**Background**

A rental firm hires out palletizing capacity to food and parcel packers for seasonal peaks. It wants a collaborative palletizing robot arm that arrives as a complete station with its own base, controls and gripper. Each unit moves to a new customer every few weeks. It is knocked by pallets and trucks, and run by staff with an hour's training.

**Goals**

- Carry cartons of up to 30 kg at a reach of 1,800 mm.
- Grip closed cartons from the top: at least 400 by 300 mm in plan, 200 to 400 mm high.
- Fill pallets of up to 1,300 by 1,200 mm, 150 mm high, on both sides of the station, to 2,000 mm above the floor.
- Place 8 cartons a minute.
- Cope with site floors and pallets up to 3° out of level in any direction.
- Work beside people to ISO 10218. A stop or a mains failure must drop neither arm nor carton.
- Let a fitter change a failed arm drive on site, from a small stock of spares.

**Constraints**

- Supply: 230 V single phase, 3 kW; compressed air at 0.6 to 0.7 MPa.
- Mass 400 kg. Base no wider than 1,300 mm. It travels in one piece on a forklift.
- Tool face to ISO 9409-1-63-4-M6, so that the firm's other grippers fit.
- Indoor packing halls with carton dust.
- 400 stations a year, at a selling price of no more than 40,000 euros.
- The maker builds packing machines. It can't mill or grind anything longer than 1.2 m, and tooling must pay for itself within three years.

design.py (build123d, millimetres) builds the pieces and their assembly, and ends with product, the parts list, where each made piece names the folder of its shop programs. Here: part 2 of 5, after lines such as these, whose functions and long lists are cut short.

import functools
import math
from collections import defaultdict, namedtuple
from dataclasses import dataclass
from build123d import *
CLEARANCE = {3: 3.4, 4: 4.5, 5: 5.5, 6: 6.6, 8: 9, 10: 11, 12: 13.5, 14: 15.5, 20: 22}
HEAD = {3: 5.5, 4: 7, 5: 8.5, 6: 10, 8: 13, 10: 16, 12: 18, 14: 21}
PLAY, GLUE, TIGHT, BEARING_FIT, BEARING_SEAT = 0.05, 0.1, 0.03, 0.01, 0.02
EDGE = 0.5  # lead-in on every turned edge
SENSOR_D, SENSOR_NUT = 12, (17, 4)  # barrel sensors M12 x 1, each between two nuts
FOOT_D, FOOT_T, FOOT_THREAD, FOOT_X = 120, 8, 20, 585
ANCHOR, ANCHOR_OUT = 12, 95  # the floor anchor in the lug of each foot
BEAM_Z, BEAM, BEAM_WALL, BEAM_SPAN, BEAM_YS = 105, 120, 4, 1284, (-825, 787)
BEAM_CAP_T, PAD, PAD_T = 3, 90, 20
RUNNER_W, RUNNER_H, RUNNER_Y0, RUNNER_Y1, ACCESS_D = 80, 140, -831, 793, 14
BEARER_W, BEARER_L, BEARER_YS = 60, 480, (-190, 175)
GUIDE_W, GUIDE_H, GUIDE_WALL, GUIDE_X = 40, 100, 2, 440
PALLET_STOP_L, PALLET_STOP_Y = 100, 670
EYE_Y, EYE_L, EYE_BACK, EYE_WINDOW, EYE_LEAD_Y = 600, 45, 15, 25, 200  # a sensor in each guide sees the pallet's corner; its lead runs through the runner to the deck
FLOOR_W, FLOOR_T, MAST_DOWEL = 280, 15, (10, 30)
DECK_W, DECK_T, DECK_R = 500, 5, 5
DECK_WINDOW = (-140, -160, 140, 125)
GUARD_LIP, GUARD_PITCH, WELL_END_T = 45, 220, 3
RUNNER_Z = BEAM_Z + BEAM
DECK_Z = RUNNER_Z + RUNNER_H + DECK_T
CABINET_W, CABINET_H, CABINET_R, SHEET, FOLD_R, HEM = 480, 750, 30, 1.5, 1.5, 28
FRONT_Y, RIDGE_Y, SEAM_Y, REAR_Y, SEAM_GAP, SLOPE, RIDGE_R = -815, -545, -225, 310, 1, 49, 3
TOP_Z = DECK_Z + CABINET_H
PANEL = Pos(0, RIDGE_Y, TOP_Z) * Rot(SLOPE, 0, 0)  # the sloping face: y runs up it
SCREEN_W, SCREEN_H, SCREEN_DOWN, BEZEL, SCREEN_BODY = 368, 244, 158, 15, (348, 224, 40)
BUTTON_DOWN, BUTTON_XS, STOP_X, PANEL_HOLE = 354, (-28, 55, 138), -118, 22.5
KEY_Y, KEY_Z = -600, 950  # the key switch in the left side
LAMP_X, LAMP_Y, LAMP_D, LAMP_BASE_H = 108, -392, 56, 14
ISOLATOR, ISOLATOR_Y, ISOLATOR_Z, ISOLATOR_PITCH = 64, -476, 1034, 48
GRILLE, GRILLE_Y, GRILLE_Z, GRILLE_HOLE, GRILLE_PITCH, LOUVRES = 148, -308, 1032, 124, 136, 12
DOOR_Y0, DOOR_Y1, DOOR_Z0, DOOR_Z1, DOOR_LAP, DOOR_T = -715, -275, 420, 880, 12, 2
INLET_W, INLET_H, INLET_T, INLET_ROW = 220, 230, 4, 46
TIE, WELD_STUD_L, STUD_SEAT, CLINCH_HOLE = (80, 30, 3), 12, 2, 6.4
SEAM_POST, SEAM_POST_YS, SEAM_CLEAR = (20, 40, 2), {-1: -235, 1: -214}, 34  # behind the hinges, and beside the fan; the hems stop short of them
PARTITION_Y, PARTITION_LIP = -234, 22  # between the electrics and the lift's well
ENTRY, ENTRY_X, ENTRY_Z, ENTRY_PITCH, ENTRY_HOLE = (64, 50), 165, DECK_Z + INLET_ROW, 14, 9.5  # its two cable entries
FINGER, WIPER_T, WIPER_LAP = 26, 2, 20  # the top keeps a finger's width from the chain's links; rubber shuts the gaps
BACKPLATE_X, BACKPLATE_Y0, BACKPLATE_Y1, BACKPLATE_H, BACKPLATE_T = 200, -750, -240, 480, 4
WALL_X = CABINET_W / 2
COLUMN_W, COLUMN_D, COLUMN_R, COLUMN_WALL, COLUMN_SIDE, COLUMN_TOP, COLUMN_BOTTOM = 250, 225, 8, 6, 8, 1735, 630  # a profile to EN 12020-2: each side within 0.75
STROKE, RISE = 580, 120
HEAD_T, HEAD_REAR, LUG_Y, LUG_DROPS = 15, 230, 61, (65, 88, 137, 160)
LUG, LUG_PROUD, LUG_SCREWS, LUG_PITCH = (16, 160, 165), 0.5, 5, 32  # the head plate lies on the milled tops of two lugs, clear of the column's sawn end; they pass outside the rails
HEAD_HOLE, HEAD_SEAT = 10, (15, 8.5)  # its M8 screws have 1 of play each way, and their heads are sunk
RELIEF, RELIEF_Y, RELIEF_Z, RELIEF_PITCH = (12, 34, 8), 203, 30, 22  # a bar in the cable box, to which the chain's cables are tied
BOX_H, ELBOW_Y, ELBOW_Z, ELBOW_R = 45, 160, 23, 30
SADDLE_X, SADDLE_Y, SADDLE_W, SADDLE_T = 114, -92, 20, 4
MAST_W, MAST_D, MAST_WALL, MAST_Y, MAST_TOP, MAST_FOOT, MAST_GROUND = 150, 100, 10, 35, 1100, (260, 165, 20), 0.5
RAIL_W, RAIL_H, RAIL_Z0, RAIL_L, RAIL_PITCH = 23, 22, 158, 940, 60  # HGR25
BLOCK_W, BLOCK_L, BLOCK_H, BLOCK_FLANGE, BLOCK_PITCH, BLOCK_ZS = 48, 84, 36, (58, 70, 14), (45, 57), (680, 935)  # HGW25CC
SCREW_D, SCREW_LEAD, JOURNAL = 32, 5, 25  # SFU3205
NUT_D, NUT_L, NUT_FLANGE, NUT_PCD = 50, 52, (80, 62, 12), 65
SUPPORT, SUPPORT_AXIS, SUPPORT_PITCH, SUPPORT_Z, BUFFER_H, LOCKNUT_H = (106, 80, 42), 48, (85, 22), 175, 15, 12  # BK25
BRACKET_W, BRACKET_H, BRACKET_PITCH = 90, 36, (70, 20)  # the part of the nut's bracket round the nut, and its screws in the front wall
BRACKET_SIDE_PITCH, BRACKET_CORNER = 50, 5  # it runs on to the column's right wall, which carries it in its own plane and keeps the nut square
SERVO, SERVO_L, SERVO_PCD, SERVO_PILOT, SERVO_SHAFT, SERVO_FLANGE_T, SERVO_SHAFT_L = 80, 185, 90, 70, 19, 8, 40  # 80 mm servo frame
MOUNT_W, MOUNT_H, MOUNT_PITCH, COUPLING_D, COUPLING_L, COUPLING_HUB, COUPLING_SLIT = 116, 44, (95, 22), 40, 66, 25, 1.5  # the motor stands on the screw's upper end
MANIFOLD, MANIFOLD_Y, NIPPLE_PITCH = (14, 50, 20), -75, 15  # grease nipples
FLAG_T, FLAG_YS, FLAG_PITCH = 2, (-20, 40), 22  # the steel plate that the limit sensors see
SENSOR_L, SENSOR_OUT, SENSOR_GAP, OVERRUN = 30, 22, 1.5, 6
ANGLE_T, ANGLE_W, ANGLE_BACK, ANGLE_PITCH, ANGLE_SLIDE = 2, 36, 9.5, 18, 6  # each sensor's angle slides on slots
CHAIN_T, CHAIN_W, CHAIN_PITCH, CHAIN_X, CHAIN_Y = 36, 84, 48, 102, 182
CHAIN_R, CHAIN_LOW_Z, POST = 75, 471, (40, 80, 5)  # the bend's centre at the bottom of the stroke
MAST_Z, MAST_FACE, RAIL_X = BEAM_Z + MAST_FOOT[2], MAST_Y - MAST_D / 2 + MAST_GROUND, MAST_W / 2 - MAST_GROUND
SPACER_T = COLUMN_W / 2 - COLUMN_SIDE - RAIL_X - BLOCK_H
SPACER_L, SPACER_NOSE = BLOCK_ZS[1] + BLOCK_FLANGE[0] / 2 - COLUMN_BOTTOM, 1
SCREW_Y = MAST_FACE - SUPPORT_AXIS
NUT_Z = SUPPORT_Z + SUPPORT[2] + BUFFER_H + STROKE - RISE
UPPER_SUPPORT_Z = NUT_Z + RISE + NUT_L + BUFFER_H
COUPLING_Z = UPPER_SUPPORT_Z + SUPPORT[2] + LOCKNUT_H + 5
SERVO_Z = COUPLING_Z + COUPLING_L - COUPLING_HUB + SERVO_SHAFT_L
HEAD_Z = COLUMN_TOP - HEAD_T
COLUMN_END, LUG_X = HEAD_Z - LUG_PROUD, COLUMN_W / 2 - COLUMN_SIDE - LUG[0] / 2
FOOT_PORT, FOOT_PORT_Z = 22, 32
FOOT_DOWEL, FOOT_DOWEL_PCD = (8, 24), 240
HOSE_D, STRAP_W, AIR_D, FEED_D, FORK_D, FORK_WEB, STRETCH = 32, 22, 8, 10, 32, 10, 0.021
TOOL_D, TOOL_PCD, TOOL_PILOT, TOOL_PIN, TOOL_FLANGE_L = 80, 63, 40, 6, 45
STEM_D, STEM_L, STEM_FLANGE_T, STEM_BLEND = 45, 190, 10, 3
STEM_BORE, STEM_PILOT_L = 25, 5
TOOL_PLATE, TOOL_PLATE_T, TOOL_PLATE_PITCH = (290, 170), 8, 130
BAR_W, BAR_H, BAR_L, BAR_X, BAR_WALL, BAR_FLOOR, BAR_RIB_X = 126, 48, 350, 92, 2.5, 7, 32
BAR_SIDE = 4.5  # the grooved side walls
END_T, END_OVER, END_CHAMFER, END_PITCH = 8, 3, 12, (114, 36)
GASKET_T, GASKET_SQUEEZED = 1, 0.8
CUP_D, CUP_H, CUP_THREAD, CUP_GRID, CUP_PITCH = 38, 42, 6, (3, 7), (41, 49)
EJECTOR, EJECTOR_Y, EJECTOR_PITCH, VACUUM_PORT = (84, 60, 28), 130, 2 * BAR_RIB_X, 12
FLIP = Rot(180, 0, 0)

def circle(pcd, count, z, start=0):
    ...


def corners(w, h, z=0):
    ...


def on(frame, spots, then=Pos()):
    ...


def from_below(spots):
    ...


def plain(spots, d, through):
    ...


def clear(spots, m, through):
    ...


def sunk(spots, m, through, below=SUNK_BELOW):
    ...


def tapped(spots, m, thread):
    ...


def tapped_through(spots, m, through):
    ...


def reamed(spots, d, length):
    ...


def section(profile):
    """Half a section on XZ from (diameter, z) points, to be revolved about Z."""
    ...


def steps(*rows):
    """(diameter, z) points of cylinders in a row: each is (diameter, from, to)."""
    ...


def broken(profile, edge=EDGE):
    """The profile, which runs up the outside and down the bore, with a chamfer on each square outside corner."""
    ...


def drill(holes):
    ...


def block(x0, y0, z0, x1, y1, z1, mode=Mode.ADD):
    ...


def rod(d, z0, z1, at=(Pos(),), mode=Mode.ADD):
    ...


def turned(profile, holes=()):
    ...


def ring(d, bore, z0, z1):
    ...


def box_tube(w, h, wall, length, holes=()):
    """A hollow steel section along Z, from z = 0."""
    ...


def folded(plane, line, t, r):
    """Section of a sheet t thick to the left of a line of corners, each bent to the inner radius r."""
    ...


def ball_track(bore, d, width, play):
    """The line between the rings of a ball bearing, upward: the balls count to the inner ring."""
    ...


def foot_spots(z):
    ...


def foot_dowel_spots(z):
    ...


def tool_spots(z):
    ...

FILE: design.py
def make_flange_plug():
    """Shuts the tool flange's bore."""
    return turned(broken([(0, 0), *steps((TOOL_PILOT - 9, 0, 10), (TOOL_PILOT - 17, 10, 3)), (0, 3)], 1))


def stem_profile():
    """Its lower face is z = 0; each flange has a pilot."""
    pilot, t, top = TOOL_PILOT - PLAY, STEM_FLANGE_T, STEM_L + STEM_PILOT_L
    outside = steps((pilot, -STEM_PILOT_L, 0), (TOOL_D, 0, t), (STEM_D, t, STEM_L - t), (TOOL_D, STEM_L - t, STEM_L), (pilot, STEM_L, top))
    return [*broken([(0, -STEM_PILOT_L), *outside, (0, top)])[1:-1], (STEM_BORE + 2 * EDGE, top), *steps((STEM_BORE, top - EDGE, -STEM_PILOT_L))]


def stem_holes():
    return clear(tool_spots(STEM_L) + from_below(tool_spots(0)), 6, STEM_FLANGE_T) + reamed([Pos(TOOL_PCD / 2, 0, STEM_L)], TOOL_PIN - TIGHT, STEM_FLANGE_T)


def make_stem():
    """One piece with its flanges. Each transfer swings 122 N m through its upper blend: 15 MPa, 30 with the notch, where the alloy lasts at 70."""
    with BuildPart() as stem:
        revolve(section(stem_profile()), Axis.Z)
        fillet([edge for edge in stem.edges().filter_by(GeomType.CIRCLE) if math.isclose(edge.radius, STEM_D / 2)], STEM_BLEND)
        drill(stem_holes())
    return stem.part


def bar_spots(z):
    return corners(2 * BAR_RIB_X, TOOL_PLATE_PITCH, z)


def tool_plate_holes():
    return tapped_through(tool_spots(0), 6, TOOL_PLATE_T) + clear(on(Pos(-BAR_X, 0, 0), bar_spots(0)) + on(Pos(BAR_X, 0, 0), bar_spots(0)), 6, TOOL_PLATE_T)


def make_tool_plate():
    with BuildPart() as plate:
        with BuildSketch():
            RectangleRounded(*TOOL_PLATE, 12)
            Circle(TOOL_PILOT / 2, mode=Mode.SUBTRACT)
            with GridLocations(2 * BAR_X, 0, 2, 1):
                RectangleRounded(80, 104, 12, mode=Mode.SUBTRACT)
        extrude(amount=-TOOL_PLATE_T)
        revolve(section([(0, 0), (TOOL_PILOT + 2 * EDGE, 0), (TOOL_PILOT, -EDGE), (0, -EDGE)]), Axis.Z, mode=Mode.SUBTRACT)
        drill(tool_plate_holes())
    return plate.part


def bar_section():
    """Seen along the bar, its top at y = 0: one vacuum chamber, ribs for the threads on roof and floor, a screw port in each corner and two grooves a side."""
    w, h = BAR_W - 2 * BAR_SIDE, BAR_H - 2 * BAR_WALL
    with BuildSketch() as chamber:
        with Locations((0, -BAR_WALL - h / 2)):
            Rectangle(w, h)
        with Locations((-BAR_RIB_X, -6), (BAR_RIB_X, -6)):
            RectangleRounded(11, 19, 4, mode=Mode.SUBTRACT)
        with Locations((0, -BAR_H)), GridLocations(CUP_PITCH[0], 0, CUP_GRID[0], 1):
            RectangleRounded(11, 2 * BAR_FLOOR, 2, mode=Mode.SUBTRACT)
        with Locations(*on(Pos(0, -BAR_H / 2), corners(END_PITCH[0] + 4, END_PITCH[1] + 4))):
            RectangleRounded(14, 14, 4, mode=Mode.SUBTRACT)
    with BuildSketch() as profile:
        with Locations((0, -BAR_H / 2)):
            RectangleRounded(BAR_W, BAR_H, 4)
            with GridLocations(BAR_W, 16, 2, 2):
                Circle(1.5, mode=Mode.SUBTRACT)
        add(chamber.sketch, mode=Mode.SUBTRACT)
    return profile.sketch


def end_frames():
    """The two end faces of a bar, looking outward, with y up."""
    return [Rot(0, 0, turn) * Pos(0, -BAR_L / 2, -BAR_H / 2) * Rot(90, 0, 0) for turn in (0, 180)]


def cup_spots():
    return [Pos((i - (CUP_GRID[0] - 1) / 2) * CUP_PITCH[0], (k - (CUP_GRID[1] - 1) / 2) * CUP_PITCH[1], -BAR_H) * FLIP for i in range(CUP_GRID[0]) for k in range(CUP_GRID[1])]


def ejector_spots(z):
    return [Pos(x * EJECTOR_PITCH / 2, 0, z) for x in (-1, 1)]


def bar_holes():
    ports = [end * spot for end in end_frames() for spot in corners(*END_PITCH)]
    return (tapped_through(cup_spots(), CUP_THREAD, BAR_FLOOR) + tapped(bar_spots(0), 6, 9.6) + tapped(on(Pos(0, EJECTOR_Y, 0), ejector_spots(0)), 4, 9)
            + tapped(ports, 5, 12) + plain([Pos(0, EJECTOR_Y, 0)], VACUUM_PORT, BAR_WALL))


def make_suction_bar():
    with BuildPart() as bar:
        with BuildSketch(Plane.XZ):
            add(bar_section())
        extrude(amount=BAR_L / 2, both=True)
        drill(bar_holes())
    return bar.part


def end_block_holes():
    return sunk(corners(*END_PITCH, END_T), 5, END_T, 0.2)


def make_end_block():
    with BuildPart() as end:
        with BuildSketch() as outline:
            with Locations((0, -END_OVER / 2)):
                Rectangle(BAR_W + 2 * END_OVER, BAR_H + 3 * END_OVER)
            chamfer(outline.vertices().group_by(Axis.Y)[0], END_CHAMFER / 2)
            fillet(outline.vertices().group_by(Axis.Y)[-1], 5)
        extrude(amount=END_T)
        drill(end_block_holes())
    return end.part


def make_end_gasket():
    with BuildPart() as gasket:
        with BuildSketch():
            RectangleRounded(BAR_W, BAR_H, 4)
            RectangleRounded(88, 18, 4, mode=Mode.SUBTRACT)
            with Locations(*corners(*END_PITCH)):
                Circle(CLEARANCE[5] / 2, mode=Mode.SUBTRACT)
        extrude(amount=GASKET_T)
    return gasket.part


def make_cup():
    """Two and a half bellows on a threaded nipple."""
    waist = CUP_D - 16
    bellows = [(waist, 9), (CUP_D - 2, 15), (waist, 21), (CUP_D - 2, 27), (waist, 33), (CUP_D, CUP_H)]
    return turned([*steps((CUP_THREAD, -BAR_FLOOR, 0), (17, 0, 5), (waist, 5)), *bellows, (CUP_D - 3, CUP_H), *steps((waist - 6, 34, 9), (3.5, 9, -BAR_FLOOR))])


def ejector_ports():
    return [Pos(x * 14, EJECTOR[1] / 2 - 12, EJECTOR[2] + 14) for x in (-1, 1)]


EJECTOR_SOCKET = Pos(28, -16, EJECTOR[2] + 8)


def make_ejector():
    w, length, h = EJECTOR
    with BuildPart() as ejector:
        with BuildSketch():
            RectangleRounded(w, length, 5)
        extrude(amount=h)
        rod(14, -14, 0, ejector_ports())
        rod(AIR_D, -10, 0, ejector_ports(), Mode.SUBTRACT)
        rod(20, 0, 12, [Pos(0, -12, h)])  # silencer
        rod(9, -8, 0, [EJECTOR_SOCKET])  # M8 plug of the vacuum switch
        rod(VACUUM_PORT, 0, h / 2, mode=Mode.SUBTRACT)
        revolve(section(steps((VACUUM_PORT + 7.2, 0, 1.6), (VACUUM_PORT + 2, 1.6, 0))), Axis.Z, mode=Mode.SUBTRACT)
        drill(clear(ejector_spots(h), 4, h))
    return ejector.part


def make_air_fork():
    """Both air tubes and the switches' cable fork in it; z runs toward the ejectors."""
    return turned([(0, -15), (FORK_D - 6, -15), *steps((FORK_D, -STRAP_W / 2, 15)), (0, 15)])


# ---- base frame
def cross_beam_holes():
    return clear([Pos(0, -BEAM / 2, BEAM_SPAN / 2 + side * FOOT_X) * Rot(90, 0, 0) for side in (-1, 1)], FOOT_THREAD, BEAM_WALL)


def make_cross_beam():
    return box_tube(BEAM, BEAM, BEAM_WALL, BEAM_SPAN, cross_beam_holes())


RUNNER_X = (BEARER_L - RUNNER_W) / 2


def runner_holes():
    """A driver reaches through both walls to the screws that hold the cabinet down. The pallet sensor's lead goes in and out by two more."""
    spots = [spot.position for spot in hem_spots("shell", 0) + hem_spots(1, 0) if spot.position.X > RUNNER_X] + [Vector(RUNNER_X, y) for y in (EYE_Y, EYE_LEAD_Y)]
    return plain([Pos(p.X - RUNNER_X, side * RUNNER_H / 2, RUNNER_Y1 - p.Y) * Rot(-90 * side, 0, 0) for p in spots for side in (-1, 1)], ACCESS_D, BEAM_WALL)


def make_runner():
    return box_tube(RUNNER_W, RUNNER_H, BEAM_WALL, RUNNER_Y1 - RUNNER_Y0, runner_holes())


def make_bearer():
    return box_tube(BEARER_W, BEAM, BEAM_WALL, BEARER_L)


GUIDE_L = BEAM_YS[1] - BEAM_YS[0] - BEAM


def pallet_guide_holes():
    """The sensor's seat in the inner wall, and its window toward the pallet, by which a socket spanner reaches its nut."""
    along = BEAM_YS[1] - BEAM / 2 - EYE_Y
    return plain([outward(-1, 0, along, GUIDE_W / 2)], SENSOR_D + 0.5, GUIDE_WALL) + plain([outward(1, 0, along, GUIDE_W / 2)], EYE_WINDOW, GUIDE_WALL)


def make_pallet_guide():
    return box_tube(GUIDE_W, GUIDE_H, GUIDE_WALL, GUIDE_L, pallet_guide_holes())


def eye_place(side):
    return outward(side, EYE_Y, BEAM_Z, GUIDE_X + GUIDE_W / 2 - EYE_BACK)


def lead_bushes(side):
    """Where a pallet sensor's lead enters the runner, and where it comes up through the deck."""
    return [Pos(side * RUNNER_X, EYE_Y, RUNNER_Z) * FLIP, Pos(side * RUNNER_X, EYE_LEAD_Y, DECK_Z)]


def make_lead_bush():
    return turned([(ACCESS_D - 1, -11), *steps((ACCESS_D + 0.5, -9, 0), (20, 0, 2), (4, 2, -11))])


def make_pallet_stop():
    return box_tube(GUIDE_W, GUIDE_H, GUIDE_WALL, PALLET_STOP_L)


def make_beam_cap():
    with BuildPart() as cap:
        with BuildSketch():
            RectangleRounded(BEAM - 4, BEAM - 4, 2 * BEAM_WALL - 2)
        extrude(amount=BEAM_CAP_T)
    return cap.part


def foot_pad_holes():
    return tapped_through([Pos(0, 0, PAD_T)], FOOT_THREAD, PAD_T)


def make_foot_pad():
    with BuildPart() as pad:
        with BuildSketch():
            RectangleRounded(PAD, PAD, 8)
        extrude(amount=PAD_T)
        drill(foot_pad_holes())
    return pad.part


FOOT_STUD = BEAM_Z + 46


def make_levelling_foot():
    """Its plate swivels on the stud, and has a lug for a floor anchor on +y."""
    with BuildPart() as foot:
        revolve(section([(0, 0), (FOOT_D, 0), (FOOT_D, FOOT_T), (FOOT_D - 8, 13), (40, 22), (FOOT_THREAD, 30), (FOOT_THREAD, FOOT_STUD), (0, FOOT_STUD)]), Axis.Z)
        with BuildSketch():
            with Locations((0, ANCHOR_OUT / 2)):
                SlotCenterToCenter(ANCHOR_OUT, 44, rotation=90)
        extrude(amount=FOOT_T)
        with BuildSketch(Plane.XY.offset(28)):
            RegularPolygon(12, 6, major_radius=False)
        extrude(amount=12)
        rod(ANCHOR + 0.5, 0, FOOT_T, [Pos(0, ANCHOR_OUT)], Mode.SUBTRACT)
    return foot.part


FLOOR_Y0, FLOOR_Y1 = BEARER_YS[0] - 15, BEARER_YS[1] + 15
MAST_FOOT_Y = MAST_Y + 5


def mast_bolt_spots(z):
    return [Pos(x * (MAST_FOOT[0] / 2 - 22), MAST_FOOT_Y + y * (MAST_FOOT[1] / 2 - 22), z) for x in (-1, 1) for y in (-1, 0, 1)]


def mast_dowel_spots(z):
    return [Pos(x * (MAST_FOOT[0] / 2 - 22), MAST_FOOT_Y - 30, z) for x in (-1, 1)]


GUARD_L = BEARER_YS[1] - BEARER_YS[0] - BEARER_W - 4
GUARD_FRAMES = [Pos(0, sum(BEARER_YS) / 2, 0) * Rot(0, 0, turn) for turn in (0, 180)]


def guard_spots(out):
    return [outward(1, y * GUARD_PITCH / 2, BEAM_Z - FLOOR_T / 2, FLOOR_W / 2 + out) for y in (-1, 1)]


def floor_plate_holes():
    edges = [Pos(0, 0, FLOOR_T - BEAM_Z) * frame * spot for frame in GUARD_FRAMES for spot in guard_spots(0)]
    return tapped_through(from_below(mast_bolt_spots(0)), 12, FLOOR_T) + tapped(edges, 5, 10) + reamed(from_below(mast_dowel_spots(0)), MAST_DOWEL[0] - TIGHT, FLOOR_T)


def make_floor_plate():
    with BuildPart() as plate:
        with BuildSketch():
            with Locations((0, (FLOOR_Y0 + FLOOR_Y1) / 2)):
                RectangleRounded(FLOOR_W, FLOOR_Y1 - FLOOR_Y0, 10)
        extrude(amount=FLOOR_T)
        drill(floor_plate_holes())
    return plate.part


def make_well_guard():
    """Two of them shut the well's sides, from the floor plate up to the runners."""
    x, top = FLOOR_W / 2, RUNNER_Z - 0.5
    with BuildPart() as guard:
        extrude(folded(Plane.XZ, [(x + GUARD_LIP, top), (x, top), (x, BEAM_Z - FLOOR_T)], SHEET, FOLD_R), GUARD_L / 2, both=True)
        rod(CLEARANCE[5], 0, SHEET, guard_spots(0), Mode.SUBTRACT)
    return guard.part


def make_well_end():
    """Shuts the well between the runners, from a bearer up to the deck."""
    with BuildPart() as end:
        with BuildSketch():
            Rectangle(2 * RUNNER_X - RUNNER_W - 1, RUNNER_H)
        extrude(amount=WELL_END_T)
    return end.part


def hem_spots(part, z):
    """Where the cabinet's hems, the inlet panel and the backplate are screwed to the deck; all but the backplate from below."""
    x, rear = WALL_X - HEM / 2 - 2, REAR_Y - HEM / 2 - 2
    spots = {"shell": [(side * x, y) for side in (-1, 1) for y in (FRONT_Y + 80, (FRONT_Y + SEAM_Y) / 2 + 15, SEAM_Y - 50)],
             **{side: [(side * x, SEAM_Y + 85), (side * x, REAR_Y - 60), (side * 135, rear)] for side in (-1, 1)},
             "inlet": [(side * 90, rear) for side in (-1, 1)], "backplate": [(BACKPLATE_X - 45, y) for y in (BACKPLATE_Y0 + 20, BACKPLATE_Y1 - 45)]}
    return [Pos(x, y, z) for x, y in spots[part]]


def deck_holes():
    hems = [spot for part in ("shell", 1, -1) for spot in hem_spots(part, 0)]
    leads = plain([Pos(side * RUNNER_X, EYE_LEAD_Y) for side in (-1, 1)], ACCESS_D, DECK_T)
    return clear(hems, 5, DECK_T) + tapped_through(hem_spots("backplate", 0), 5, DECK_T) + clear(hem_spots("inlet", 0), 4, DECK_T) + leads


def make_deck():
    """Its top is z = 0; both ends fold down over the runners' mouths."""
    y0, y1, low = RUNNER_Y0 - DECK_T - DECK_R, RUNNER_Y1 + DECK_T + DECK_R, 2 - DECK_T - RUNNER_H
    with BuildPart() as deck:
        extrude(folded(Plane.YZ, [(y1, low), (y1, 0), (y0, 0), (y0, low)], DECK_T, DECK_R), DECK_W / 2, both=True)
        with BuildSketch():
            x0, front, x1, rear = DECK_WINDOW
            with Locations((0, (front + rear) / 2)):
                RectangleRounded(x1 - x0, rear - front, 6)
        extrude(amount=-DECK_T, mode=Mode.SUBTRACT)
        drill(deck_holes())
    return deck.part


# ---- lift
def mast_foot_holes():
    """Like those of the floor plate, they are drilled and reamed from below once the welding is done."""
    return clear(from_below(mast_bolt_spots(0)), 12, MAST_FOOT[2]) + reamed(from_below(mast_dowel_spots(0)), MAST_DOWEL[0] + TIGHT, MAST_FOOT[2])


def make_mast_foot():
    with BuildPart() as foot:
        with BuildSketch():
            with Locations((0, MAST_FOOT_Y)):
                RectangleRounded(*MAST_FOOT[:2], 10)
            with Locations((0, MAST_Y)):
                RectangleRounded(MAST_W - 40, MAST_D - 40, 12, mode=Mode.SUBTRACT)
        extrude(amount=MAST_FOOT[2])
        drill(mast_foot_holes())
    return foot.part


def rail_frame(side):
    """On a rail's seat, z looking out of the mast and x up."""
    return Pos(side * RAIL_X, MAST_Y, RAIL_Z0) * Rot(0, 0, 90 + side * 90) * Rot(0, -90, 0)


def rail_spots(z):
    return [Pos(x, 0, z) for x in range(20, RAIL_L, RAIL_PITCH)]


def support_frames():
    """At each screw support: on the screw's axis, z toward the nut."""
    return [Pos(0, SCREW_Y, SUPPORT_Z + SUPPORT[2]), Pos(0, SCREW_Y, UPPER_SUPPORT_Z) * Rot(0, 180, 0)]


def support_spots(y):
    return [Pos(x * SUPPORT_PITCH[0] / 2, y, z * SUPPORT_PITCH[1] / 2 - SUPPORT[2] / 2) * Rot(90, 0, 0) for x in (-1, 1) for z in (-1, 1)]


def sensor_frames():
    """On each limit sensor's face, looking at the flag. The flag's edge passes its middle OVERRUN before the nut meets a buffer, and there covers it whole."""
    levels = BRACKET_Z + RISE - STROKE + OVERRUN, BRACKET_Z + RISE + BRACKET_H - OVERRUN
    return [outward(1, MAST_FACE - SENSOR_OUT, z, -BRACKET_W / 2 - FLAG_T - SENSOR_GAP) for z in levels]


def angle_spots(out):
    """The screws of a sensor's angle, so far out from the mast."""
    return [Pos(x * ANGLE_PITCH / 2, SENSOR_OUT - out, 4.5) * Rot(90, 0, 0) for x in (-1, 1)]


def mast_holes():
    """In the mast's own frame, its foot at z = 0."""
    own = Pos(0, -MAST_Y, -MAST_Z)
    rails = [own * rail_frame(side) * spot for side in (-1, 1) for spot in rail_spots(0)]
    supports = [own * frame * spot for frame in support_frames() for spot in support_spots(SUPPORT_AXIS)]
    sensors = [own * frame * spot for frame in sensor_frames() for spot in angle_spots(0)]
    mount = on(own * MOUNT_PLACE, mount_spots(SUPPORT_AXIS))
    return tapped_through(rails, 6, MAST_WALL) + tapped_through(supports, 10, MAST_WALL) + tapped_through(sensors, 4, MAST_WALL) + tapped_through(mount, 8, MAST_WALL)

SEAT_W, SEAT_Z = BLOCK_W - 16, 25


def make_mast():
    """Both rail seats and the face for the screw's supports are ground."""
    with BuildPart() as mast:
        add(box_tube(MAST_W, MAST_D, MAST_WALL, MAST_TOP - MAST_Z))
        for side in (-1, 1):
            block(side * RAIL_X, -SEAT_W / 2, SEAT_Z, side * MAST_W, SEAT_W / 2, MAST_TOP, Mode.SUBTRACT)
        block(-MAST_W, -MAST_D, SEAT_Z, MAST_W, MAST_FACE - MAST_Y, MAST_TOP, Mode.SUBTRACT)
        drill(mast_holes())
    return mast.part


def rail_section(play=0):
    w, h = RAIL_W / 2 + play, RAIL_H + play
    side = [(w, 0), (w, 6 + play), (w - 3, 9 + play), (w - 3, 13 - play), (w, 16 - play), (w, h)]
    with BuildSketch(Plane.YZ) as profile:
        Polygon(*side, *[(-y, z) for y, z in side[::-1]], align=None)
    return profile.sketch


def make_rail():
    with BuildPart() as rail:
        extrude(rail_section(), RAIL_L)
        rod(11, RAIL_H - 9, RAIL_H, rail_spots(0), Mode.SUBTRACT)
        drill(clear(rail_spots(RAIL_H), 6, RAIL_H))
    return rail.part


def carriage_holes():
    """They go through the flanges, so that no screw can bottom."""
    return tapped(corners(*BLOCK_PITCH, BLOCK_H), 8, BLOCK_FLANGE[2])


def make_carriage():
    length, w, t = BLOCK_FLANGE
    with BuildPart() as carriage:
        block(-length / 2, -BLOCK_W / 2, 5.5, length / 2, BLOCK_W / 2, BLOCK_H)
        block(-length / 2, -w / 2, BLOCK_H - t, length / 2, w / 2, BLOCK_H)
        block(-BLOCK_L / 2, 1 - BLOCK_W / 2, 5.5, BLOCK_L / 2, BLOCK_W / 2 - 1, BLOCK_H - 2)
        extrude(rail_section(PLAY), BLOCK_L, both=True, mode=Mode.SUBTRACT)
        drill(carriage_holes())
    return carriage.part


SUPPORT_FRONT, SUPPORT_SUNK = SUPPORT_AXIS - 70, 11


def make_support():
    w, h, length = SUPPORT
    with BuildPart() as support:
        block(-w / 2, SUPPORT_FRONT, -length, w / 2, SUPPORT_AXIS, 0)
        block(-32, SUPPORT_AXIS - h, -length, 32, SUPPORT_AXIS, 0)
        revolve(section([(0, -length), *[(d, z - length) for d, z in ball_track(JOURNAL, 52, length, PLAY / 2)], (0, 0)]), Axis.Z, mode=Mode.SUBTRACT)
        rod(17.5, -SUPPORT_SUNK, 0, support_spots(SUPPORT_FRONT), Mode.SUBTRACT)
        drill(clear(support_spots(SUPPORT_FRONT), 10, SUPPORT_AXIS - SUPPORT_FRONT))
    return support.part


def make_support_ring():
    length = SUPPORT[2]
    return turned(broken([*[(d, z - length) for d, z in ball_track(JOURNAL, 52, length, 0)], *steps((JOURNAL, 0, -length))]))


def make_buffer():
    """It meets the nut inside the heads of its screws."""
    return turned(ring(NUT_D, SCREW_D + 2, 0, BUFFER_H))


SCREW_END_Z, SCREW_TOP_Z = SUPPORT_Z - LOCKNUT_H - 3, UPPER_SUPPORT_Z + SUPPORT[2] + LOCKNUT_H + 3  # where its two threads end


def shaft_key(z):
    """A key 6 x 6 x 20 in a shaft's end."""
    block(0, -3, z + 2, SERVO_SHAFT / 2 + 2.5, 3, z + 22)


def make_ball_screw():
    low, top = SUPPORT_Z + SUPPORT[2], COUPLING_Z + COUPLING_HUB
    rows = steps((JOURNAL, SCREW_END_Z, low), (SCREW_D, low, UPPER_SUPPORT_Z), (JOURNAL, UPPER_SUPPORT_Z, SCREW_TOP_Z), (SERVO_SHAFT, SCREW_TOP_Z, top))
    with BuildPart() as screw:
        revolve(section(broken([(0, SCREW_END_Z), *rows, (0, top)])), Axis.Z)
        shaft_key(COUPLING_Z)
    return screw.part


def nut_spots(z):
    return [spot for turn in (-45, 0, 45) for spot in circle(NUT_PCD, 2, z, turn)]


def make_ball_nut():
    d, flats, t = NUT_FLANGE
    with BuildPart() as nut:
        revolve(section(broken(steps((d, 0, t), (NUT_D - PLAY, t, NUT_L), (SCREW_D + 2 * PLAY, NUT_L, 0)))), Axis.Z)
        block(-d, -flats / 2, 0, d, flats / 2, NUT_L, Mode.INTERSECT)
        drill(clear(nut_spots(t), 8, t))
    return nut.part


BRACKET_Z, BRACKET_FACE, BRACKET_BACK, BRACKET_SIDE = NUT_Z + NUT_FLANGE[2], COLUMN_WALL - COLUMN_D / 2 - SCREW_Y, 36, COLUMN_W / 2 - COLUMN_SIDE


def bracket_spots(y):
    return [Pos(x * BRACKET_PITCH[0] / 2, y, BRACKET_H / 2 + z * BRACKET_PITCH[1] / 2) * Rot(90, 0, 0) for x in (-1, 1) for z in (-1, 1)]


def bracket_side_spots(x):
    middle = (BRACKET_FACE + BRACKET_CORNER + BRACKET_BACK) / 2
    return [outward(1, middle + y * BRACKET_SIDE_PITCH / 2, BRACKET_H / 2 + z * BRACKET_PITCH[1] / 2, x) for y in (-1, 1) for z in (-1, 1)]


def flag_spots(out):
    return [outward(-1, y * FLAG_PITCH / 2, BRACKET_H / 2, BRACKET_W / 2 + out) for y in (-1, 1)]


def nut_bracket_holes():
    return tapped(from_below(nut_spots(0)), 8, 20) + tapped(bracket_spots(BRACKET_FACE) + bracket_side_spots(BRACKET_SIDE), 8, 20) + tapped(flag_spots(0), 4, 10)


def bored_block(left, right, front, back, h, bore, corner, holes):
    with BuildPart() as bracket:
        block(left, front, 0, right, back, h)
        if corner:
            chamfer(bracket.edges().filter_by(Axis.Z).group_by(Axis.X)[-1].sort_by(Axis.Y)[0], corner)
        revolve(section([(0, 0), (bore + 2 * EDGE, 0), *steps((bore, EDGE, h)), (0, h)]), Axis.Z, mode=Mode.SUBTRACT)
        drill(holes)
    return bracket.part


NUT_BRACKET = -BRACKET_W / 2, BRACKET_SIDE, BRACKET_FACE, BRACKET_BACK, BRACKET_H, NUT_D, BRACKET_CORNER
MOTOR_BRACKET = -MOUNT_W / 2, MOUNT_W / 2, -SERVO / 2, SUPPORT_AXIS, MOUNT_H, SERVO_PILOT, 0
MOUNT_PLACE = Pos(0, SCREW_Y, SERVO_Z) * Rot(0, 180, 0)


def make_nut_bracket():
    return bored_block(*NUT_BRACKET, nut_bracket_holes())


def servo_spots(z):
    return circle(SERVO_PCD, 4, z, 45)


def mount_spots(y):
    return [Pos(x * MOUNT_PITCH[0] / 2, y, MOUNT_H / 2 + z * MOUNT_PITCH[1] / 2) * Rot(90, 0, 0) for x in (-1, 1) for z in (-1, 1)]


def motor_bracket_holes():
    return tapped(from_below(servo_spots(0)), 6, 14) + sunk(mount_spots(-SERVO / 2), 8, SERVO / 2 + SUPPORT_AXIS, 0.2)


def make_motor_bracket():
    """The motor's face is z = 0."""
    return bored_block(*MOTOR_BRACKET, motor_bracket_holes())


def make_servo():
    with BuildPart() as servo:
        with BuildSketch():
            RectangleRounded(SERVO, SERVO, 5)
        extrude(amount=SERVO_FLANGE_T)
        with BuildSketch() as body:
            Rectangle(SERVO, SERVO)
            chamfer(body.vertices(), 26)
        extrude(amount=SERVO_L)
        rod(SERVO_PILOT - PLAY, -3, 0)
        block(SERVO / 2, -12, SERVO_L - 60, SERVO / 2 + 16, 12, SERVO_L - 10)  # sockets
        revolve(section([(0, -3), *steps((SERVO_SHAFT + 2 * PLAY, -3, 20), (50.6, 20, 100), (SERVO_SHAFT + 2 * PLAY, 100, 120)), (0, 120)]), Axis.Z, mode=Mode.SUBTRACT)
        drill(clear(servo_spots(SERVO_FLANGE_T), 6, SERVO_FLANGE_T))
    return servo.part


def make_servo_shaft():
    end = -SERVO_SHAFT_L
    with BuildPart() as shaft:
        revolve(section([(0, end), *steps((SERVO_SHAFT, end, 20 + PLAY), (50, 20 + PLAY, 100 - PLAY), (SERVO_SHAFT, 100 - PLAY, 118)), (0, 118)]), Axis.Z)
        shaft_key(end)
    return shaft.part


def coupling_spots(y):
    """The screw across each hub's slit."""
    return [Pos(-(COUPLING_D + SERVO_SHAFT) / 4, y, z) * Rot(90, 0, 0) for z in (COUPLING_HUB / 2, COUPLING_L - COUPLING_HUB / 2)]


def coupling_holes():
    return tapped(coupling_spots(COUPLING_SLIT / 2), 5, 14)


def make_coupling():
    """Two keyed clamping hubs whose steel jaws still drive if the spider between them fails; drawn as one."""
    spider = COUPLING_HUB, COUPLING_L - COUPLING_HUB
    with BuildPart() as coupling:
        revolve(section(broken(steps((COUPLING_D, 0, spider[0]), (COUPLING_D - 1, *spider), (COUPLING_D, spider[1], COUPLING_L), (SERVO_SHAFT, COUPLING_L, 0)))), Axis.Z)
        block(0, -3, 0, SERVO_SHAFT / 2 + 2.8, 3, COUPLING_L, Mode.SUBTRACT)
        block(0, -COUPLING_SLIT / 2, 0, -COUPLING_D, COUPLING_SLIT / 2, COUPLING_L, Mode.SUBTRACT)
        rod(HEAD[5] + 0.5, 0, COUPLING_D / 2, coupling_spots(-5), Mode.SUBTRACT)
        rod(CLEARANCE[5], -5, 0, coupling_spots(-5), Mode.SUBTRACT)
        drill(coupling_holes())
    return coupling.part


def make_sensor_angle():
    back = -ANGLE_BACK - ANGLE_T
    with BuildPart() as angle:
        block(-ANGLE_W / 2, -12, back, ANGLE_W / 2, SENSOR_OUT, -ANGLE_BACK)
        block(-ANGLE_W / 2, SENSOR_OUT - ANGLE_T, back, ANGLE_W / 2, SENSOR_OUT, 12)
        rod(SENSOR_D + 0.5, back, 0, mode=Mode.SUBTRACT)
        with BuildSketch(*[Plane(spot) for spot in angle_spots(0)]):
            SlotCenterToCenter(ANGLE_SLIDE, CLEARANCE[4])
        extrude(amount=ANGLE_T, mode=Mode.SUBTRACT)
    return angle.part


def make_limit_flag():
    """In the frame of the nut's bracket, on whose side it lies."""
    with BuildPart() as flag:
        with BuildSketch(Plane.YZ.offset(-BRACKET_W / 2)), Locations((sum(FLAG_YS) / 2, BRACKET_H / 2)):
            RectangleRounded(FLAG_YS[1] - FLAG_YS[0], BRACKET_H, 2)
        extrude(amount=-FLAG_T)
        rod(CLEARANCE[4], 0, FLAG_T, flag_spots(0), Mode.SUBTRACT)
    return flag.part


def outward(side, y, z, x=COLUMN_W / 2):
    """A place on a side wall, looking out."""
    return Pos(side * x, y, z) * Rot(0, side * 90, 0)


def lug_screw_spots(side):
    return [outward(side, y, COLUMN_TOP - drop) for y in (-LUG_Y, LUG_Y) for drop in LUG_DROPS]


def carriage_frames(side):
    return [rail_frame(side) * Pos(z - RAIL_Z0, 0, 0) for z in BLOCK_ZS]


def carriage_screw_spots(side):
    return [frame * spot for frame in carriage_frames(side) for spot in corners(*BLOCK_PITCH, BLOCK_H + SPACER_T + COLUMN_SIDE)]


def spacer_holes():
    return clear([Pos(z - COLUMN_BOTTOM, 0) * spot for z in BLOCK_ZS for spot in corners(*BLOCK_PITCH, SPACER_T)], 8, SPACER_T)


def make_carriage_spacer():
    """Lies on both carriages of a rail. Each is milled to the gap that is measured in its own column, and slides in from the mouth, nose first.."""
    with BuildPart() as spacer:
        block(0, -BLOCK_FLANGE[1] / 2, 0, SPACER_L, BLOCK_FLANGE[1] / 2, SPACER_T)
        chamfer(spacer.edges().filter_by(Axis.Y).group_by(Axis.X)[-1], SPACER_NOSE)
        drill(spacer_holes())
    return spacer.part


SPACER_PLACES = [rail_frame(side) * Pos(COLUMN_BOTTOM - RAIL_Z0, 0, BLOCK_H) for side in (-1, 1)]
MANIFOLD_X, MANIFOLD_Z = COLUMN_W / 2 - COLUMN_SIDE - MANIFOLD[0] / 2, COLUMN_BOTTOM + MANIFOLD[2]
MANIFOLD_PLACES = [Pos(side * MANIFOLD_X, MANIFOLD_Y, MANIFOLD_Z) * Rot(0, 0, 90 - side * 90) for side in (-1, 1)]


def manifold_spots(out):
    return [outward(1, y * NIPPLE_PITCH / 2, 0, MANIFOLD[0] / 2 + out) for y in (-1, 1)]


def manifold_holes():
    return tapped(manifold_spots(0), 5, 9)


def make_grease_manifold():
    """Its three nipples look down out of the column's mouth."""
    nipples = [Pos(0, y * NIPPLE_PITCH, -MANIFOLD[2] / 2) for y in (-1, 0, 1)]
    with BuildPart() as manifold:
        Box(*MANIFOLD)
        for nipple in nipples:
            add(turned([(0, -10), (4, -10), (6.5, -8), *steps((4.5, -6, -4), (8, -4, 0)), (0, 0)]).moved(nipple))
        drill(manifold_holes())
    return manifold.part


def manifold_screw_spots():
    return [place * spot for place in MANIFOLD_PLACES for spot in manifold_spots(COLUMN_SIDE)]


def bracket_screw_spots():
    """Those on the column's front wall, and those on its right wall."""
    return [on(Pos(0, SCREW_Y, BRACKET_Z), spots) for spots in (bracket_spots(BRACKET_FACE - COLUMN_WALL), bracket_side_spots(COLUMN_W / 2))]


def column_holes():
    """All from one jig, which bears on the inside of the front and right walls, where the nut's bracket will."""
    front, right = bracket_screw_spots()
    return (sunk(lug_screw_spots(-1) + lug_screw_spots(1), 6, COLUMN_SIDE, 0.2) + clear(carriage_screw_spots(-1) + carriage_screw_spots(1), 8, COLUMN_SIDE)
            + clear(front, 8, COLUMN_WALL) + clear(right, 8, COLUMN_SIDE) + clear(manifold_screw_spots(), 5, COLUMN_SIDE))


def column_section():
    with BuildSketch() as profile:
        RectangleRounded(COLUMN_W, COLUMN_D, COLUMN_R)
        RectangleRounded(COLUMN_W - 2 * COLUMN_SIDE, COLUMN_D - 2 * COLUMN_WALL, 4, mode=Mode.SUBTRACT)
    return profile.sketch


def make_column():
    with BuildPart() as column:
        extrude(column_section().moved(Pos(0, 0, COLUMN_BOTTOM)), COLUMN_END - COLUMN_BOTTOM)
        drill(column_holes())
    return column.part


def lug_top_spots(z):
    return [Pos(0, (k - (LUG_SCREWS - 1) / 2) * LUG_PITCH, z) for k in range(LUG_SCREWS)]


def head_screw_spots(z):
    return [spot for side in (-1, 1) for spot in on(Pos(side * LUG_X, 0), lug_top_spots(z))]


def lug_holes():
    sides = [outward(1, y, HEAD_T - drop, LUG[0] / 2) for y in (-LUG_Y, LUG_Y) for drop in LUG_DROPS]
    return tapped_through(sides, 6, LUG[0]) + tapped(lug_top_spots(0), 8, 22)


def make_lug():
    """Each is screwed flat against its own wall before the plate goes on, so the profile's width sets no fit..
    When the arm brakes, each M6 bears 4 kN at most, a third of what shears it, and each M8 6 kN, a third of its preload."""
    with BuildPart() as lug:
        block(-LUG[0] / 2, -LUG[1] / 2, -LUG[2], LUG[0] / 2, LUG[1] / 2, 0)
        drill(lug_holes())
    return lug.part


BOX_Y0 = COLUMN_D / 2 + 2
CHAIN_ROOM = (CHAIN_T - 10, CHAIN_W - 14)


def box_spots(z):
    return [Pos(x, y, z) for x in (-105, 45) for y in (BOX_Y0 + 50, HEAD_REAR - 18)]


def chain_spots(z):
    return [Pos(CHAIN_X - CHAIN_T / 2 - 12, CHAIN_Y + y, z) * FLIP for y in (-25, 25)]


def head_plate_holes():
    return (tapped_through(foot_spots(HEAD_T), 10, HEAD_T) + tapped_through(box_spots(HEAD_T), 4, HEAD_T) + tapped_through(chain_spots(0) + [Pos(SADDLE_X, SADDLE_Y, HEAD_T)], 5, HEAD_T)
            + reamed(foot_dowel_spots(HEAD_T), FOOT_DOWEL[0] - TIGHT, HEAD_T) + plain(head_screw_spots(HEAD_T), HEAD_HOLE, HEAD_T))


def make_head_plate():
    with BuildPart() as plate:
        with BuildSketch() as outline:
            with Locations((0, (HEAD_REAR - COLUMN_D / 2) / 2)):
                Rectangle(COLUMN_W, HEAD_REAR + COLUMN_D / 2)
            fillet(outline.vertices().group_by(Axis.Y)[-1], SHEET + FOLD_R)
            fillet(outline.vertices().group_by(Axis.Y)[0], COLUMN_R)
            with Locations((CHAIN_X, CHAIN_Y)):
                RectangleRounded(*CHAIN_ROOM, 4, mode=Mode.SUBTRACT)
        extrude(amount=HEAD_T)
        rod(HEAD_SEAT[0], -HEAD_SEAT[1], 0, head_screw_spots(HEAD_T), Mode.SUBTRACT)
        drill(head_plate_holes())
    return plate.part


def box_ports():
    """The hose's elbow in the box's side, and the bush for the arm's cables in its front."""
    return [outward(1, ELBOW_Y, ELBOW_Z), Pos(0, BOX_Y0, FOOT_PORT_Z - 4) * Rot(90, 0, 0)]


RELIEF_PLACE = outward(1, RELIEF_Y, RELIEF_Z, COLUMN_W / 2 - SHEET)


def relief_spots(z):
    return [Pos(0, y * RELIEF_PITCH / 2, z) for y in (-1, 1)]


def relief_holes():
    return tapped(relief_spots(0), 4, RELIEF[2])


def make_strain_relief():
    """Cable ties pass under its bridge."""
    w, length, t = RELIEF
    with BuildPart() as bar:
        block(-w / 2, -length / 2, -t, w / 2, length / 2, 0)
        block(-w / 2, -6, -3, w / 2, 6, 0, Mode.SUBTRACT)
        drill(relief_holes())
    return bar.part


def make_cable_box():
    """A lid with four folded sides, standing on z = 0."""
    x, top, bend = COLUMN_W / 2, BOX_H + SHEET, SHEET + FOLD_R
    y0, y1 = BOX_Y0, HEAD_REAR
    with BuildPart() as box:
        extrude(folded(Plane.YZ, [(y1, 0), (y1, top), (y0, top), (y0, 0)], SHEET, FOLD_R), x - bend - 0.5, both=True)
        extrude(folded(Plane.XZ.offset(-(y0 + y1) / 2), [(x, 0), (x, top), (-x, top), (-x, 0)], SHEET, FOLD_R), (y1 - y0) / 2 - bend - 0.5, both=True)
        for port, d in zip(box_ports(), (32.5, 24)):
            rod(d, -SHEET, 0, [port], Mode.SUBTRACT)
        rod(CLEARANCE[4], 0, SHEET, box_spots(BOX_H) + on(RELIEF_PLACE, relief_spots(0)), Mode.SUBTRACT)
    return box.part


def make_gland(m, length):
    """Its thread points to -z."""
    with BuildPart() as gland:
        with BuildSketch():
            RegularPolygon(m / 2 + 2, 6, major_radius=False)
        extrude(amount=5)
        revolve(section([(0, -9), *steps((m, -9, 5), (m + 4, 5, length - 4)), (m, length), (0, length)]), Axis.Z)
        rod(m - 7, -9, length, mode=Mode.SUBTRACT)
    return gland.part


def make_hose_elbow():
    """Its thread points to -z, its socket for the hose to -y."""
    neck, socket = 4, Pos(0, -ELBOW_R, 4 + ELBOW_R) * Rot(90, 0, 0)
    with BuildPart() as elbow:
        with BuildSketch(Plane.XY.offset(neck)):
            Circle(HOSE_D / 2 + 2)
            Circle(HOSE_D / 2 - 3, mode=Mode.SUBTRACT)
        revolve(axis=Axis((0, -ELBOW_R, neck), (1, 0, 0)), revolution_arc=90)
        revolve(section(steps((32, -9, 0), (HOSE_D + 8, 0, neck), (HOSE_D - 6, neck, -9))), Axis.Z)
        add(turned(ring(HOSE_D + 8, HOSE_D + 0.5, 0, 50)).moved(socket))
    return elbow.part


HOSE_X = COLUMN_W / 2 + 4 + ELBOW_R


def make_hose_saddle():
    """Holds the hose along the head's edge; its screw is at the origin."""
    with BuildPart() as saddle:
        with BuildSketch(Plane.XZ):
            with Locations((HOSE_X - SADDLE_X, ELBOW_Z)):
                Circle(HOSE_D / 2 + SADDLE_T)
            with Locations((-9, 0)):
                Rectangle(HOSE_X - SADDLE_X + 9, SADDLE_T, align=Align.MIN)
            with Locations((HOSE_X - SADDLE_X, ELBOW_Z)):
                Circle(HOSE_D / 2 + 0.5, mode=Mode.SUBTRACT)
        extrude(amount=SADDLE_W / 2, both=True)
        rod(CLEARANCE[5], 0, SADDLE_T, mode=Mode.SUBTRACT)
    return saddle.part


def make_mains_inlet():
    return turned([(0, -14), *steps((20, -14, 0), (26, 0, 5), (22, 5, 22), (16, 22, 8)), (0, 8)])


def make_bush():
    return turned(steps((28, -SHEET - 2, -SHEET), (24, -SHEET, 0), (28, 0, 2), (20, 2, -SHEET - 2)))


# The chain hangs from the column's head and rises again to a post; its bend follows the lift at half the speed.
CHAIN_FIXED_X, CHAIN_LEG, CHAIN_SLEEVE = CHAIN_X - 2 * CHAIN_R, STROKE / 2 + 6, (CHAIN_T - 6, CHAIN_W - 8)
CHAIN_BEND_Z, CHAIN_END_Z = CHAIN_LOW_Z + (STROKE - RISE) / 2, CHAIN_LOW_Z + STROKE / 2 + CHAIN_LEG
POST_X, POST_FACE = CHAIN_FIXED_X - CHAIN_T / 2, CHAIN_Y + CHAIN_W / 2 - 4


def chain_band(t, leg):
    """Side view of the bend and its two legs."""
    with BuildSketch(Plane.XZ.offset(-CHAIN_Y)) as band:
        with Locations((CHAIN_X - CHAIN_R, CHAIN_BEND_Z)):
            Circle(CHAIN_R + t / 2)
            Circle(CHAIN_R - t / 2, mode=Mode.SUBTRACT)
            Rectangle(4 * CHAIN_R, 2 * CHAIN_R, align=(Align.CENTER, Align.MIN), mode=Mode.SUBTRACT)
        with Locations((CHAIN_X, CHAIN_BEND_Z), (CHAIN_FIXED_X, CHAIN_BEND_Z)):
            Rectangle(t, leg, align=(Align.CENTER, Align.MIN))
    return band.sketch


def cut_link_windows(links):
    """The openings between the cross bars."""
    with Locations(*links):
        Box(CHAIN_T + 8, CHAIN_ROOM[1] - 12, CHAIN_PITCH * 0.6, mode=Mode.SUBTRACT)


def straight_links(x, top, bottom):
    return [Pos(x, CHAIN_Y, z) for z in range(round(top) - CHAIN_PITCH, round(bottom) + CHAIN_PITCH // 2, -CHAIN_PITCH)]


def chain_run(x, top, bottom):
    with BuildPart() as run:
        with BuildSketch(Plane.XY.offset(bottom)), Locations((x, CHAIN_Y)):
            Rectangle(CHAIN_T, CHAIN_W)
            Rectangle(*CHAIN_SLEEVE, mode=Mode.SUBTRACT)
        extrude(amount=top - bottom)
        cut_link_windows(straight_links(x, top, bottom))
    return run.part


def post_screw_spots(y):
    return [Pos(POST_X - POST[0] / 2, y, CHAIN_END_Z - drop) * Rot(-90, 0, 0) for drop in (20, 60)]


def make_chain_run():
    with BuildPart() as chain:
        add(chain_run(CHAIN_X, HEAD_Z, CHAIN_LOW_Z + STROKE - RISE + 2))
        block(CHAIN_X - CHAIN_T / 2 - 22, CHAIN_Y - CHAIN_W / 2, HEAD_Z - 4, CHAIN_X - CHAIN_T / 2, CHAIN_Y + CHAIN_W / 2, HEAD_Z)  # end bracket
        drill(clear(chain_spots(HEAD_Z - 4), 5, 4))
    return chain.part


def make_chain_end():
    with BuildPart() as chain:
        add(chain_run(CHAIN_FIXED_X, CHAIN_END_Z, CHAIN_LOW_Z + STROKE / 2 + 2))
        block(POST_X - POST[0] + 5, POST_FACE, CHAIN_END_Z - 75, POST_X, POST_FACE + 4, CHAIN_END_Z - 5)  # end bracket
        drill(clear(post_screw_spots(POST_FACE + 4), 5, 4))
    return chain.part


def make_chain_bend():
    t, w = (size - 2 * GLUE for size in CHAIN_SLEEVE)
    with BuildPart() as chain:
        extrude(chain_band(CHAIN_T, 1), CHAIN_W / 2, both=True)
        extrude(chain_band(t, CHAIN_LEG), w / 2, both=True)
        extrude(chain_band(CHAIN_ROOM[0], CHAIN_LEG), CHAIN_ROOM[1] / 2, both=True, mode=Mode.SUBTRACT)
        cut_link_windows([Pos(CHAIN_X - CHAIN_R, CHAIN_Y, CHAIN_BEND_Z) * Rot(0, turn, 0) * Pos(CHAIN_R, 0, 0) for turn in range(18, 180, 36)]
                         + [link for x in (CHAIN_X, CHAIN_FIXED_X) for link in straight_links(x, CHAIN_BEND_Z + CHAIN_LEG, CHAIN_BEND_Z)])
    return chain.part


POST_L = CHAIN_END_Z - 5 - DECK_Z
POST_PLACE = Pos(POST_X - POST[0] / 2, POST_FACE - POST[1] / 2, DECK_Z)


def chain_post_holes():
    return tapped_through(on(POST_PLACE.inverse(), post_screw_spots(POST_FACE)), 5, POST[2])


def make_chain_post():
    return box_tube(*POST, POST_L, chain_post_holes())


# ---- cabinet, in the station's frame
def under_panel(y):
    """Height of the sloping panel's underside."""
    return TOP_Z + (y - RIDGE_Y) * math.tan(math.radians(SLOPE)) - SHEET / math.cos(math.radians(SLOPE))


HEM_TOP = DECK_Z + SHEET + FOLD_R


def hem(plane, length, t=SHEET, r=FOLD_R, width=HEM):
    """A flange folded in along a wall's foot. The plane's x points out of the wall, its origin lies on the deck at the wall's face."""
    extrude(folded(plane, [(-width, 0), (0, 0), (0, t + r + 5)], t, r), length / 2, both=True)


def wall_foot(x, y, turn):
    return Plane(Pos(x, y, DECK_Z) * Rot(0, 0, turn) * Rot(90, 0, 0))


ISOLATOR_PLACE, GRILLE_PLACE = outward(1, ISOLATOR_Y, ISOLATOR_Z, WALL_X), outward(1, GRILLE_Y, GRILLE_Z, WALL_X)
KEY_PLACE = outward(-1, KEY_Y, KEY_Z, WALL_X)


def isolator_spots(z):
    return corners(ISOLATOR_PITCH, ISOLATOR_PITCH, z)


def grille_spots(z):
    return from_below(corners(GRILLE_PITCH, GRILLE_PITCH, z))


def make_front_shell():
    """Both sides and the front in one sheet; its top edge follows the panel, and is cut square to the sheet."""
    x, y1, corner_y, roof = WALL_X, SEAM_Y - SEAM_GAP / 2, FRONT_Y + CABINET_R, TOP_Z - SHEET
    ridge = RIDGE_Y + SHEET * math.tan(math.radians(SLOPE / 2))
    with BuildPart() as shell:
        extrude(folded(Plane.XY.offset(HEM_TOP), [(-x, y1), (-x, FRONT_Y), (x, FRONT_Y), (x, y1)], SHEET, CABINET_R - SHEET), TOP_Z - HEM_TOP, dir=(0, 0, 1))
        with BuildSketch(Plane.YZ) as above:
            Polygon((corner_y, under_panel(corner_y)), (ridge, roof), (0, roof), (0, TOP_Z + 1), (corner_y, TOP_Z + 1), align=None)
            fillet(above.vertices().sort_by_distance((ridge, roof, 0))[0], RIDGE_R)
        extrude(amount=x + 1, both=True, mode=Mode.SUBTRACT)
        block(CABINET_R - x, FRONT_Y, under_panel(FRONT_Y), x - CABINET_R, corner_y, TOP_Z, Mode.SUBTRACT)
        for side in (-1, 1):
            turns = [math.radians(turn) for turn in range(0, 91, 15)]
            blades = [[Vector(side * (x - CABINET_R + r * math.sin(a)), corner_y - r * math.cos(a), z) for r, z in
                       ((CABINET_R - 4, low), (CABINET_R + 3, low), (CABINET_R + 3, TOP_Z + 1), (CABINET_R - 4, TOP_Z + 1))]
                      for a in turns for low in [under_panel(corner_y - CABINET_R * math.cos(a))]]
            add(Solid.make_loft([Wire.make_polygon(blade) for blade in blades]), mode=Mode.SUBTRACT)
            hem(wall_foot(side * x, (corner_y + 4 + SEAM_Y - SEAM_CLEAR) / 2, 90 - side * 90), SEAM_Y - SEAM_CLEAR - corner_y - 4)
        hem(wall_foot(0, FRONT_Y, -90), 2 * (x - CABINET_R) - 8)
        with BuildSketch(Plane.YZ.offset(-x)):
            with Locations(((DOOR_Y0 + DOOR_Y1) / 2, (DOOR_Z0 + DOOR_Z1) / 2)):
                RectangleRounded(DOOR_Y1 - DOOR_Y0, DOOR_Z1 - DOOR_Z0, 6)
        with BuildSketch(Plane(GRILLE_PLACE).offset(-SHEET)):
            Rectangle(GRILLE_HOLE + 1, GRILLE_HOLE + 1)
        extrude(amount=SHEET, mode=Mode.SUBTRACT)
        rod(CLEARANCE[4], -SHEET, SHEET, on(GRILLE_PLACE, grille_spots(0)) + on(ISOLATOR_PLACE, isolator_spots(0)), Mode.SUBTRACT)
        rod(12, -SHEET, 0, [ISOLATOR_PLACE], Mode.SUBTRACT)
        rod(PANEL_HOLE, -SHEET, 0, [KEY_PLACE], Mode.SUBTRACT)
        rod(CLINCH_HOLE, 0, SHEET, hem_spots("shell", DECK_Z), Mode.SUBTRACT)
    return shell.part


SEAM_POST_L = CABINET_H - SHEET - 1
SEAM_POST_PLACES = [Pos(side * (WALL_X - SHEET - SEAM_POST[0] / 2), y, DECK_Z + 1) for side, y in SEAM_POST_YS.items()]


def make_seam_post():
    """Welded inside the shell's free edge: it bears the hinges, and the rear cover laps over it.."""
    return box_tube(*SEAM_POST, SEAM_POST_L)


ENTRY_PLACES = [Pos(side * ENTRY_X, PARTITION_Y, ENTRY_Z) * Rot(90, 0, 0) for side in (-1, 1)]


def make_partition():
    """Its side flanges lie between the two posts, its top flange under the seam of the top.."""
    x, top, lip, bend = WALL_X - SHEET - SEAM_POST[0] - SEAM_GAP, TOP_Z - SHEET - 0.5, PARTITION_Y + PARTITION_LIP, SHEET + FOLD_R + 0.5
    with BuildPart() as partition:
        extrude(folded(Plane.XY.offset(DECK_Z), [(-x, lip), (-x, PARTITION_Y), (x, PARTITION_Y), (x, lip)], SHEET, FOLD_R), top - bend - DECK_Z, dir=(0, 0, 1))
        extrude(folded(Plane.YZ, [(lip, top), (PARTITION_Y, top), (PARTITION_Y, DECK_Z)], SHEET, FOLD_R), x - bend, both=True)
        with BuildSketch(*[Plane(place) for place in ENTRY_PLACES]):
            RectangleRounded(*ENTRY, 4)
        extrude(amount=-SHEET, mode=Mode.SUBTRACT)
    return partition.part


def make_cable_entry():
    """A rubber plate with twelve membranes, each drawn pierced for the thickest cable."""
    with BuildPart() as plate:
        for lap, z0, z1 in ((8, 0, 3), (0, -SHEET, 0), (3, -SHEET - 2, -SHEET)):
            with BuildSketch(Plane.XY.offset(z0)):
                RectangleRounded(ENTRY[0] + lap, ENTRY[1] + lap, 4 + lap / 2)
                with GridLocations(ENTRY_PITCH, ENTRY_PITCH, 4, 3):
                    Circle(ENTRY_HOLE / 2, mode=Mode.SUBTRACT)
            extrude(amount=z1 - z0)
    return plate.part


SCREEN_PLACE, STOP_PLACE = PANEL * Pos(0, -SCREEN_DOWN, 0), PANEL * Pos(STOP_X, -BUTTON_DOWN, 0)
BUTTON_PLACES = [PANEL * Pos(x, -BUTTON_DOWN, 0) for x in BUTTON_XS]
LAMP_PLACES = [Pos(side * LAMP_X, LAMP_Y, TOP_Z) for side in (-1, 1)]


def make_top_panel():
    slope = math.radians(SLOPE)
    length = (RIDGE_Y - FRONT_Y + SHEET * math.sin(slope)) / math.cos(slope)
    low = PANEL * Pos(0, -length, 0)
    with BuildPart() as panel:
        extrude(folded(Plane.YZ, [(SEAM_Y - SEAM_GAP / 2, TOP_Z), (RIDGE_Y, TOP_Z), (low.position.Y, low.position.Z)], SHEET, RIDGE_R), WALL_X, both=True)
        with BuildSketch(Plane(low)):
            for side in (-1, 1):
                with Locations((side * (WALL_X - CABINET_R), CABINET_R / math.cos(slope))):
                    Rectangle(CABINET_R + 1, CABINET_R / math.cos(slope) + 1, align=(Align.MIN if side > 0 else Align.MAX, Align.MAX))
                    Ellipse(CABINET_R, CABINET_R / math.cos(slope), mode=Mode.SUBTRACT)
        with BuildSketch(Plane(SCREEN_PLACE)):
            Rectangle(SCREEN_BODY[0] + 2, SCREEN_BODY[1] + 2)
        extrude(amount=-SHEET, mode=Mode.SUBTRACT)
        rod(PANEL_HOLE, -SHEET, 0, [STOP_PLACE, *BUTTON_PLACES, *LAMP_PLACES], Mode.SUBTRACT)
    return panel.part


def make_rear_cover(side):
    x, y0, corner_y, notch = WALL_X, SEAM_Y + SEAM_GAP / 2, REAR_Y - CABINET_R, INLET_W / 2 + SEAM_GAP
    with BuildPart() as cover:
        extrude(folded(Plane.XY.offset(HEM_TOP), [(x, y0), (x, REAR_Y), (SEAM_GAP, REAR_Y)], SHEET, CABINET_R - SHEET), TOP_Z - SHEET - HEM_TOP, dir=(0, 0, 1))
        block(0, corner_y, DECK_Z, notch, REAR_Y, DECK_Z + INLET_H + SEAM_GAP, Mode.SUBTRACT)
        hem(wall_foot(x, (SEAM_Y + SEAM_CLEAR + corner_y - 4) / 2, 0), corner_y - 4 - SEAM_Y - SEAM_CLEAR)
        hem(wall_foot((notch + x - CABINET_R) / 2, REAR_Y, 90), x - CABINET_R - notch - 8)
        rod(CLINCH_HOLE, 0, SHEET, hem_spots(1, DECK_Z), Mode.SUBTRACT)
        if side < 0:
            mirror(about=Plane.YZ, mode=Mode.REPLACE)
    return cover.part

TOP_SPLIT_X = CHAIN_X - 12
TIE_PLACES = {side: Pos(x, y, TOP_Z - SHEET) * FLIP for side, x, y in ((-1, 0, SEAM_Y + 55), (1, TOP_SPLIT_X, REAR_Y - 40))}


def top_openings(grow=0):
    with BuildSketch() as openings:
        RectangleRounded(COLUMN_W + 10 + 2 * grow, COLUMN_D + 7 + 2 * grow, 5 + grow)
        with Locations((CHAIN_X, CHAIN_Y)):
            RectangleRounded(CHAIN_T + 2 * (FINGER + grow), CHAIN_W + 8 + 2 * grow, 4 + grow)
    return openings.sketch


def cut_parting(side, t):
    """The top parts in front of the column and through the chain's opening, so that each cover comes off sideways.."""
    for x, y in ((0, SEAM_Y), (TOP_SPLIT_X, REAR_Y)):
        block(x + side * SEAM_GAP / 2, 0, -t, -side * CABINET_W, y, 0, Mode.SUBTRACT)


def make_rear_top(side):
    y0 = SEAM_Y + SEAM_GAP / 2
    with BuildPart() as top:
        with BuildSketch() as outline:
            with Locations((0, (y0 + REAR_Y) / 2)):
                Rectangle(CABINET_W, REAR_Y - y0)
            fillet(outline.vertices().group_by(Axis.Y)[-1], CABINET_R)
            add(top_openings(), mode=Mode.SUBTRACT)
        extrude(amount=-SHEET)
        cut_parting(side, SHEET)
    return top.part


def make_wiper(side):
    """Glued under a top, it shuts the gaps round column and chain, and gives way to a finger.."""
    with BuildPart() as wiper:
        with BuildSketch():
            add(top_openings(WIPER_LAP))
            RectangleRounded(COLUMN_W + 2, COLUMN_D + 2, COLUMN_R + 1, mode=Mode.SUBTRACT)
            with Locations((CHAIN_X, CHAIN_Y)):
                RectangleRounded(CHAIN_T + 2, CHAIN_W + 2, 1.5, mode=Mode.SUBTRACT)
        extrude(amount=-WIPER_T)
        cut_parting(side, WIPER_T)
    return wiper.part
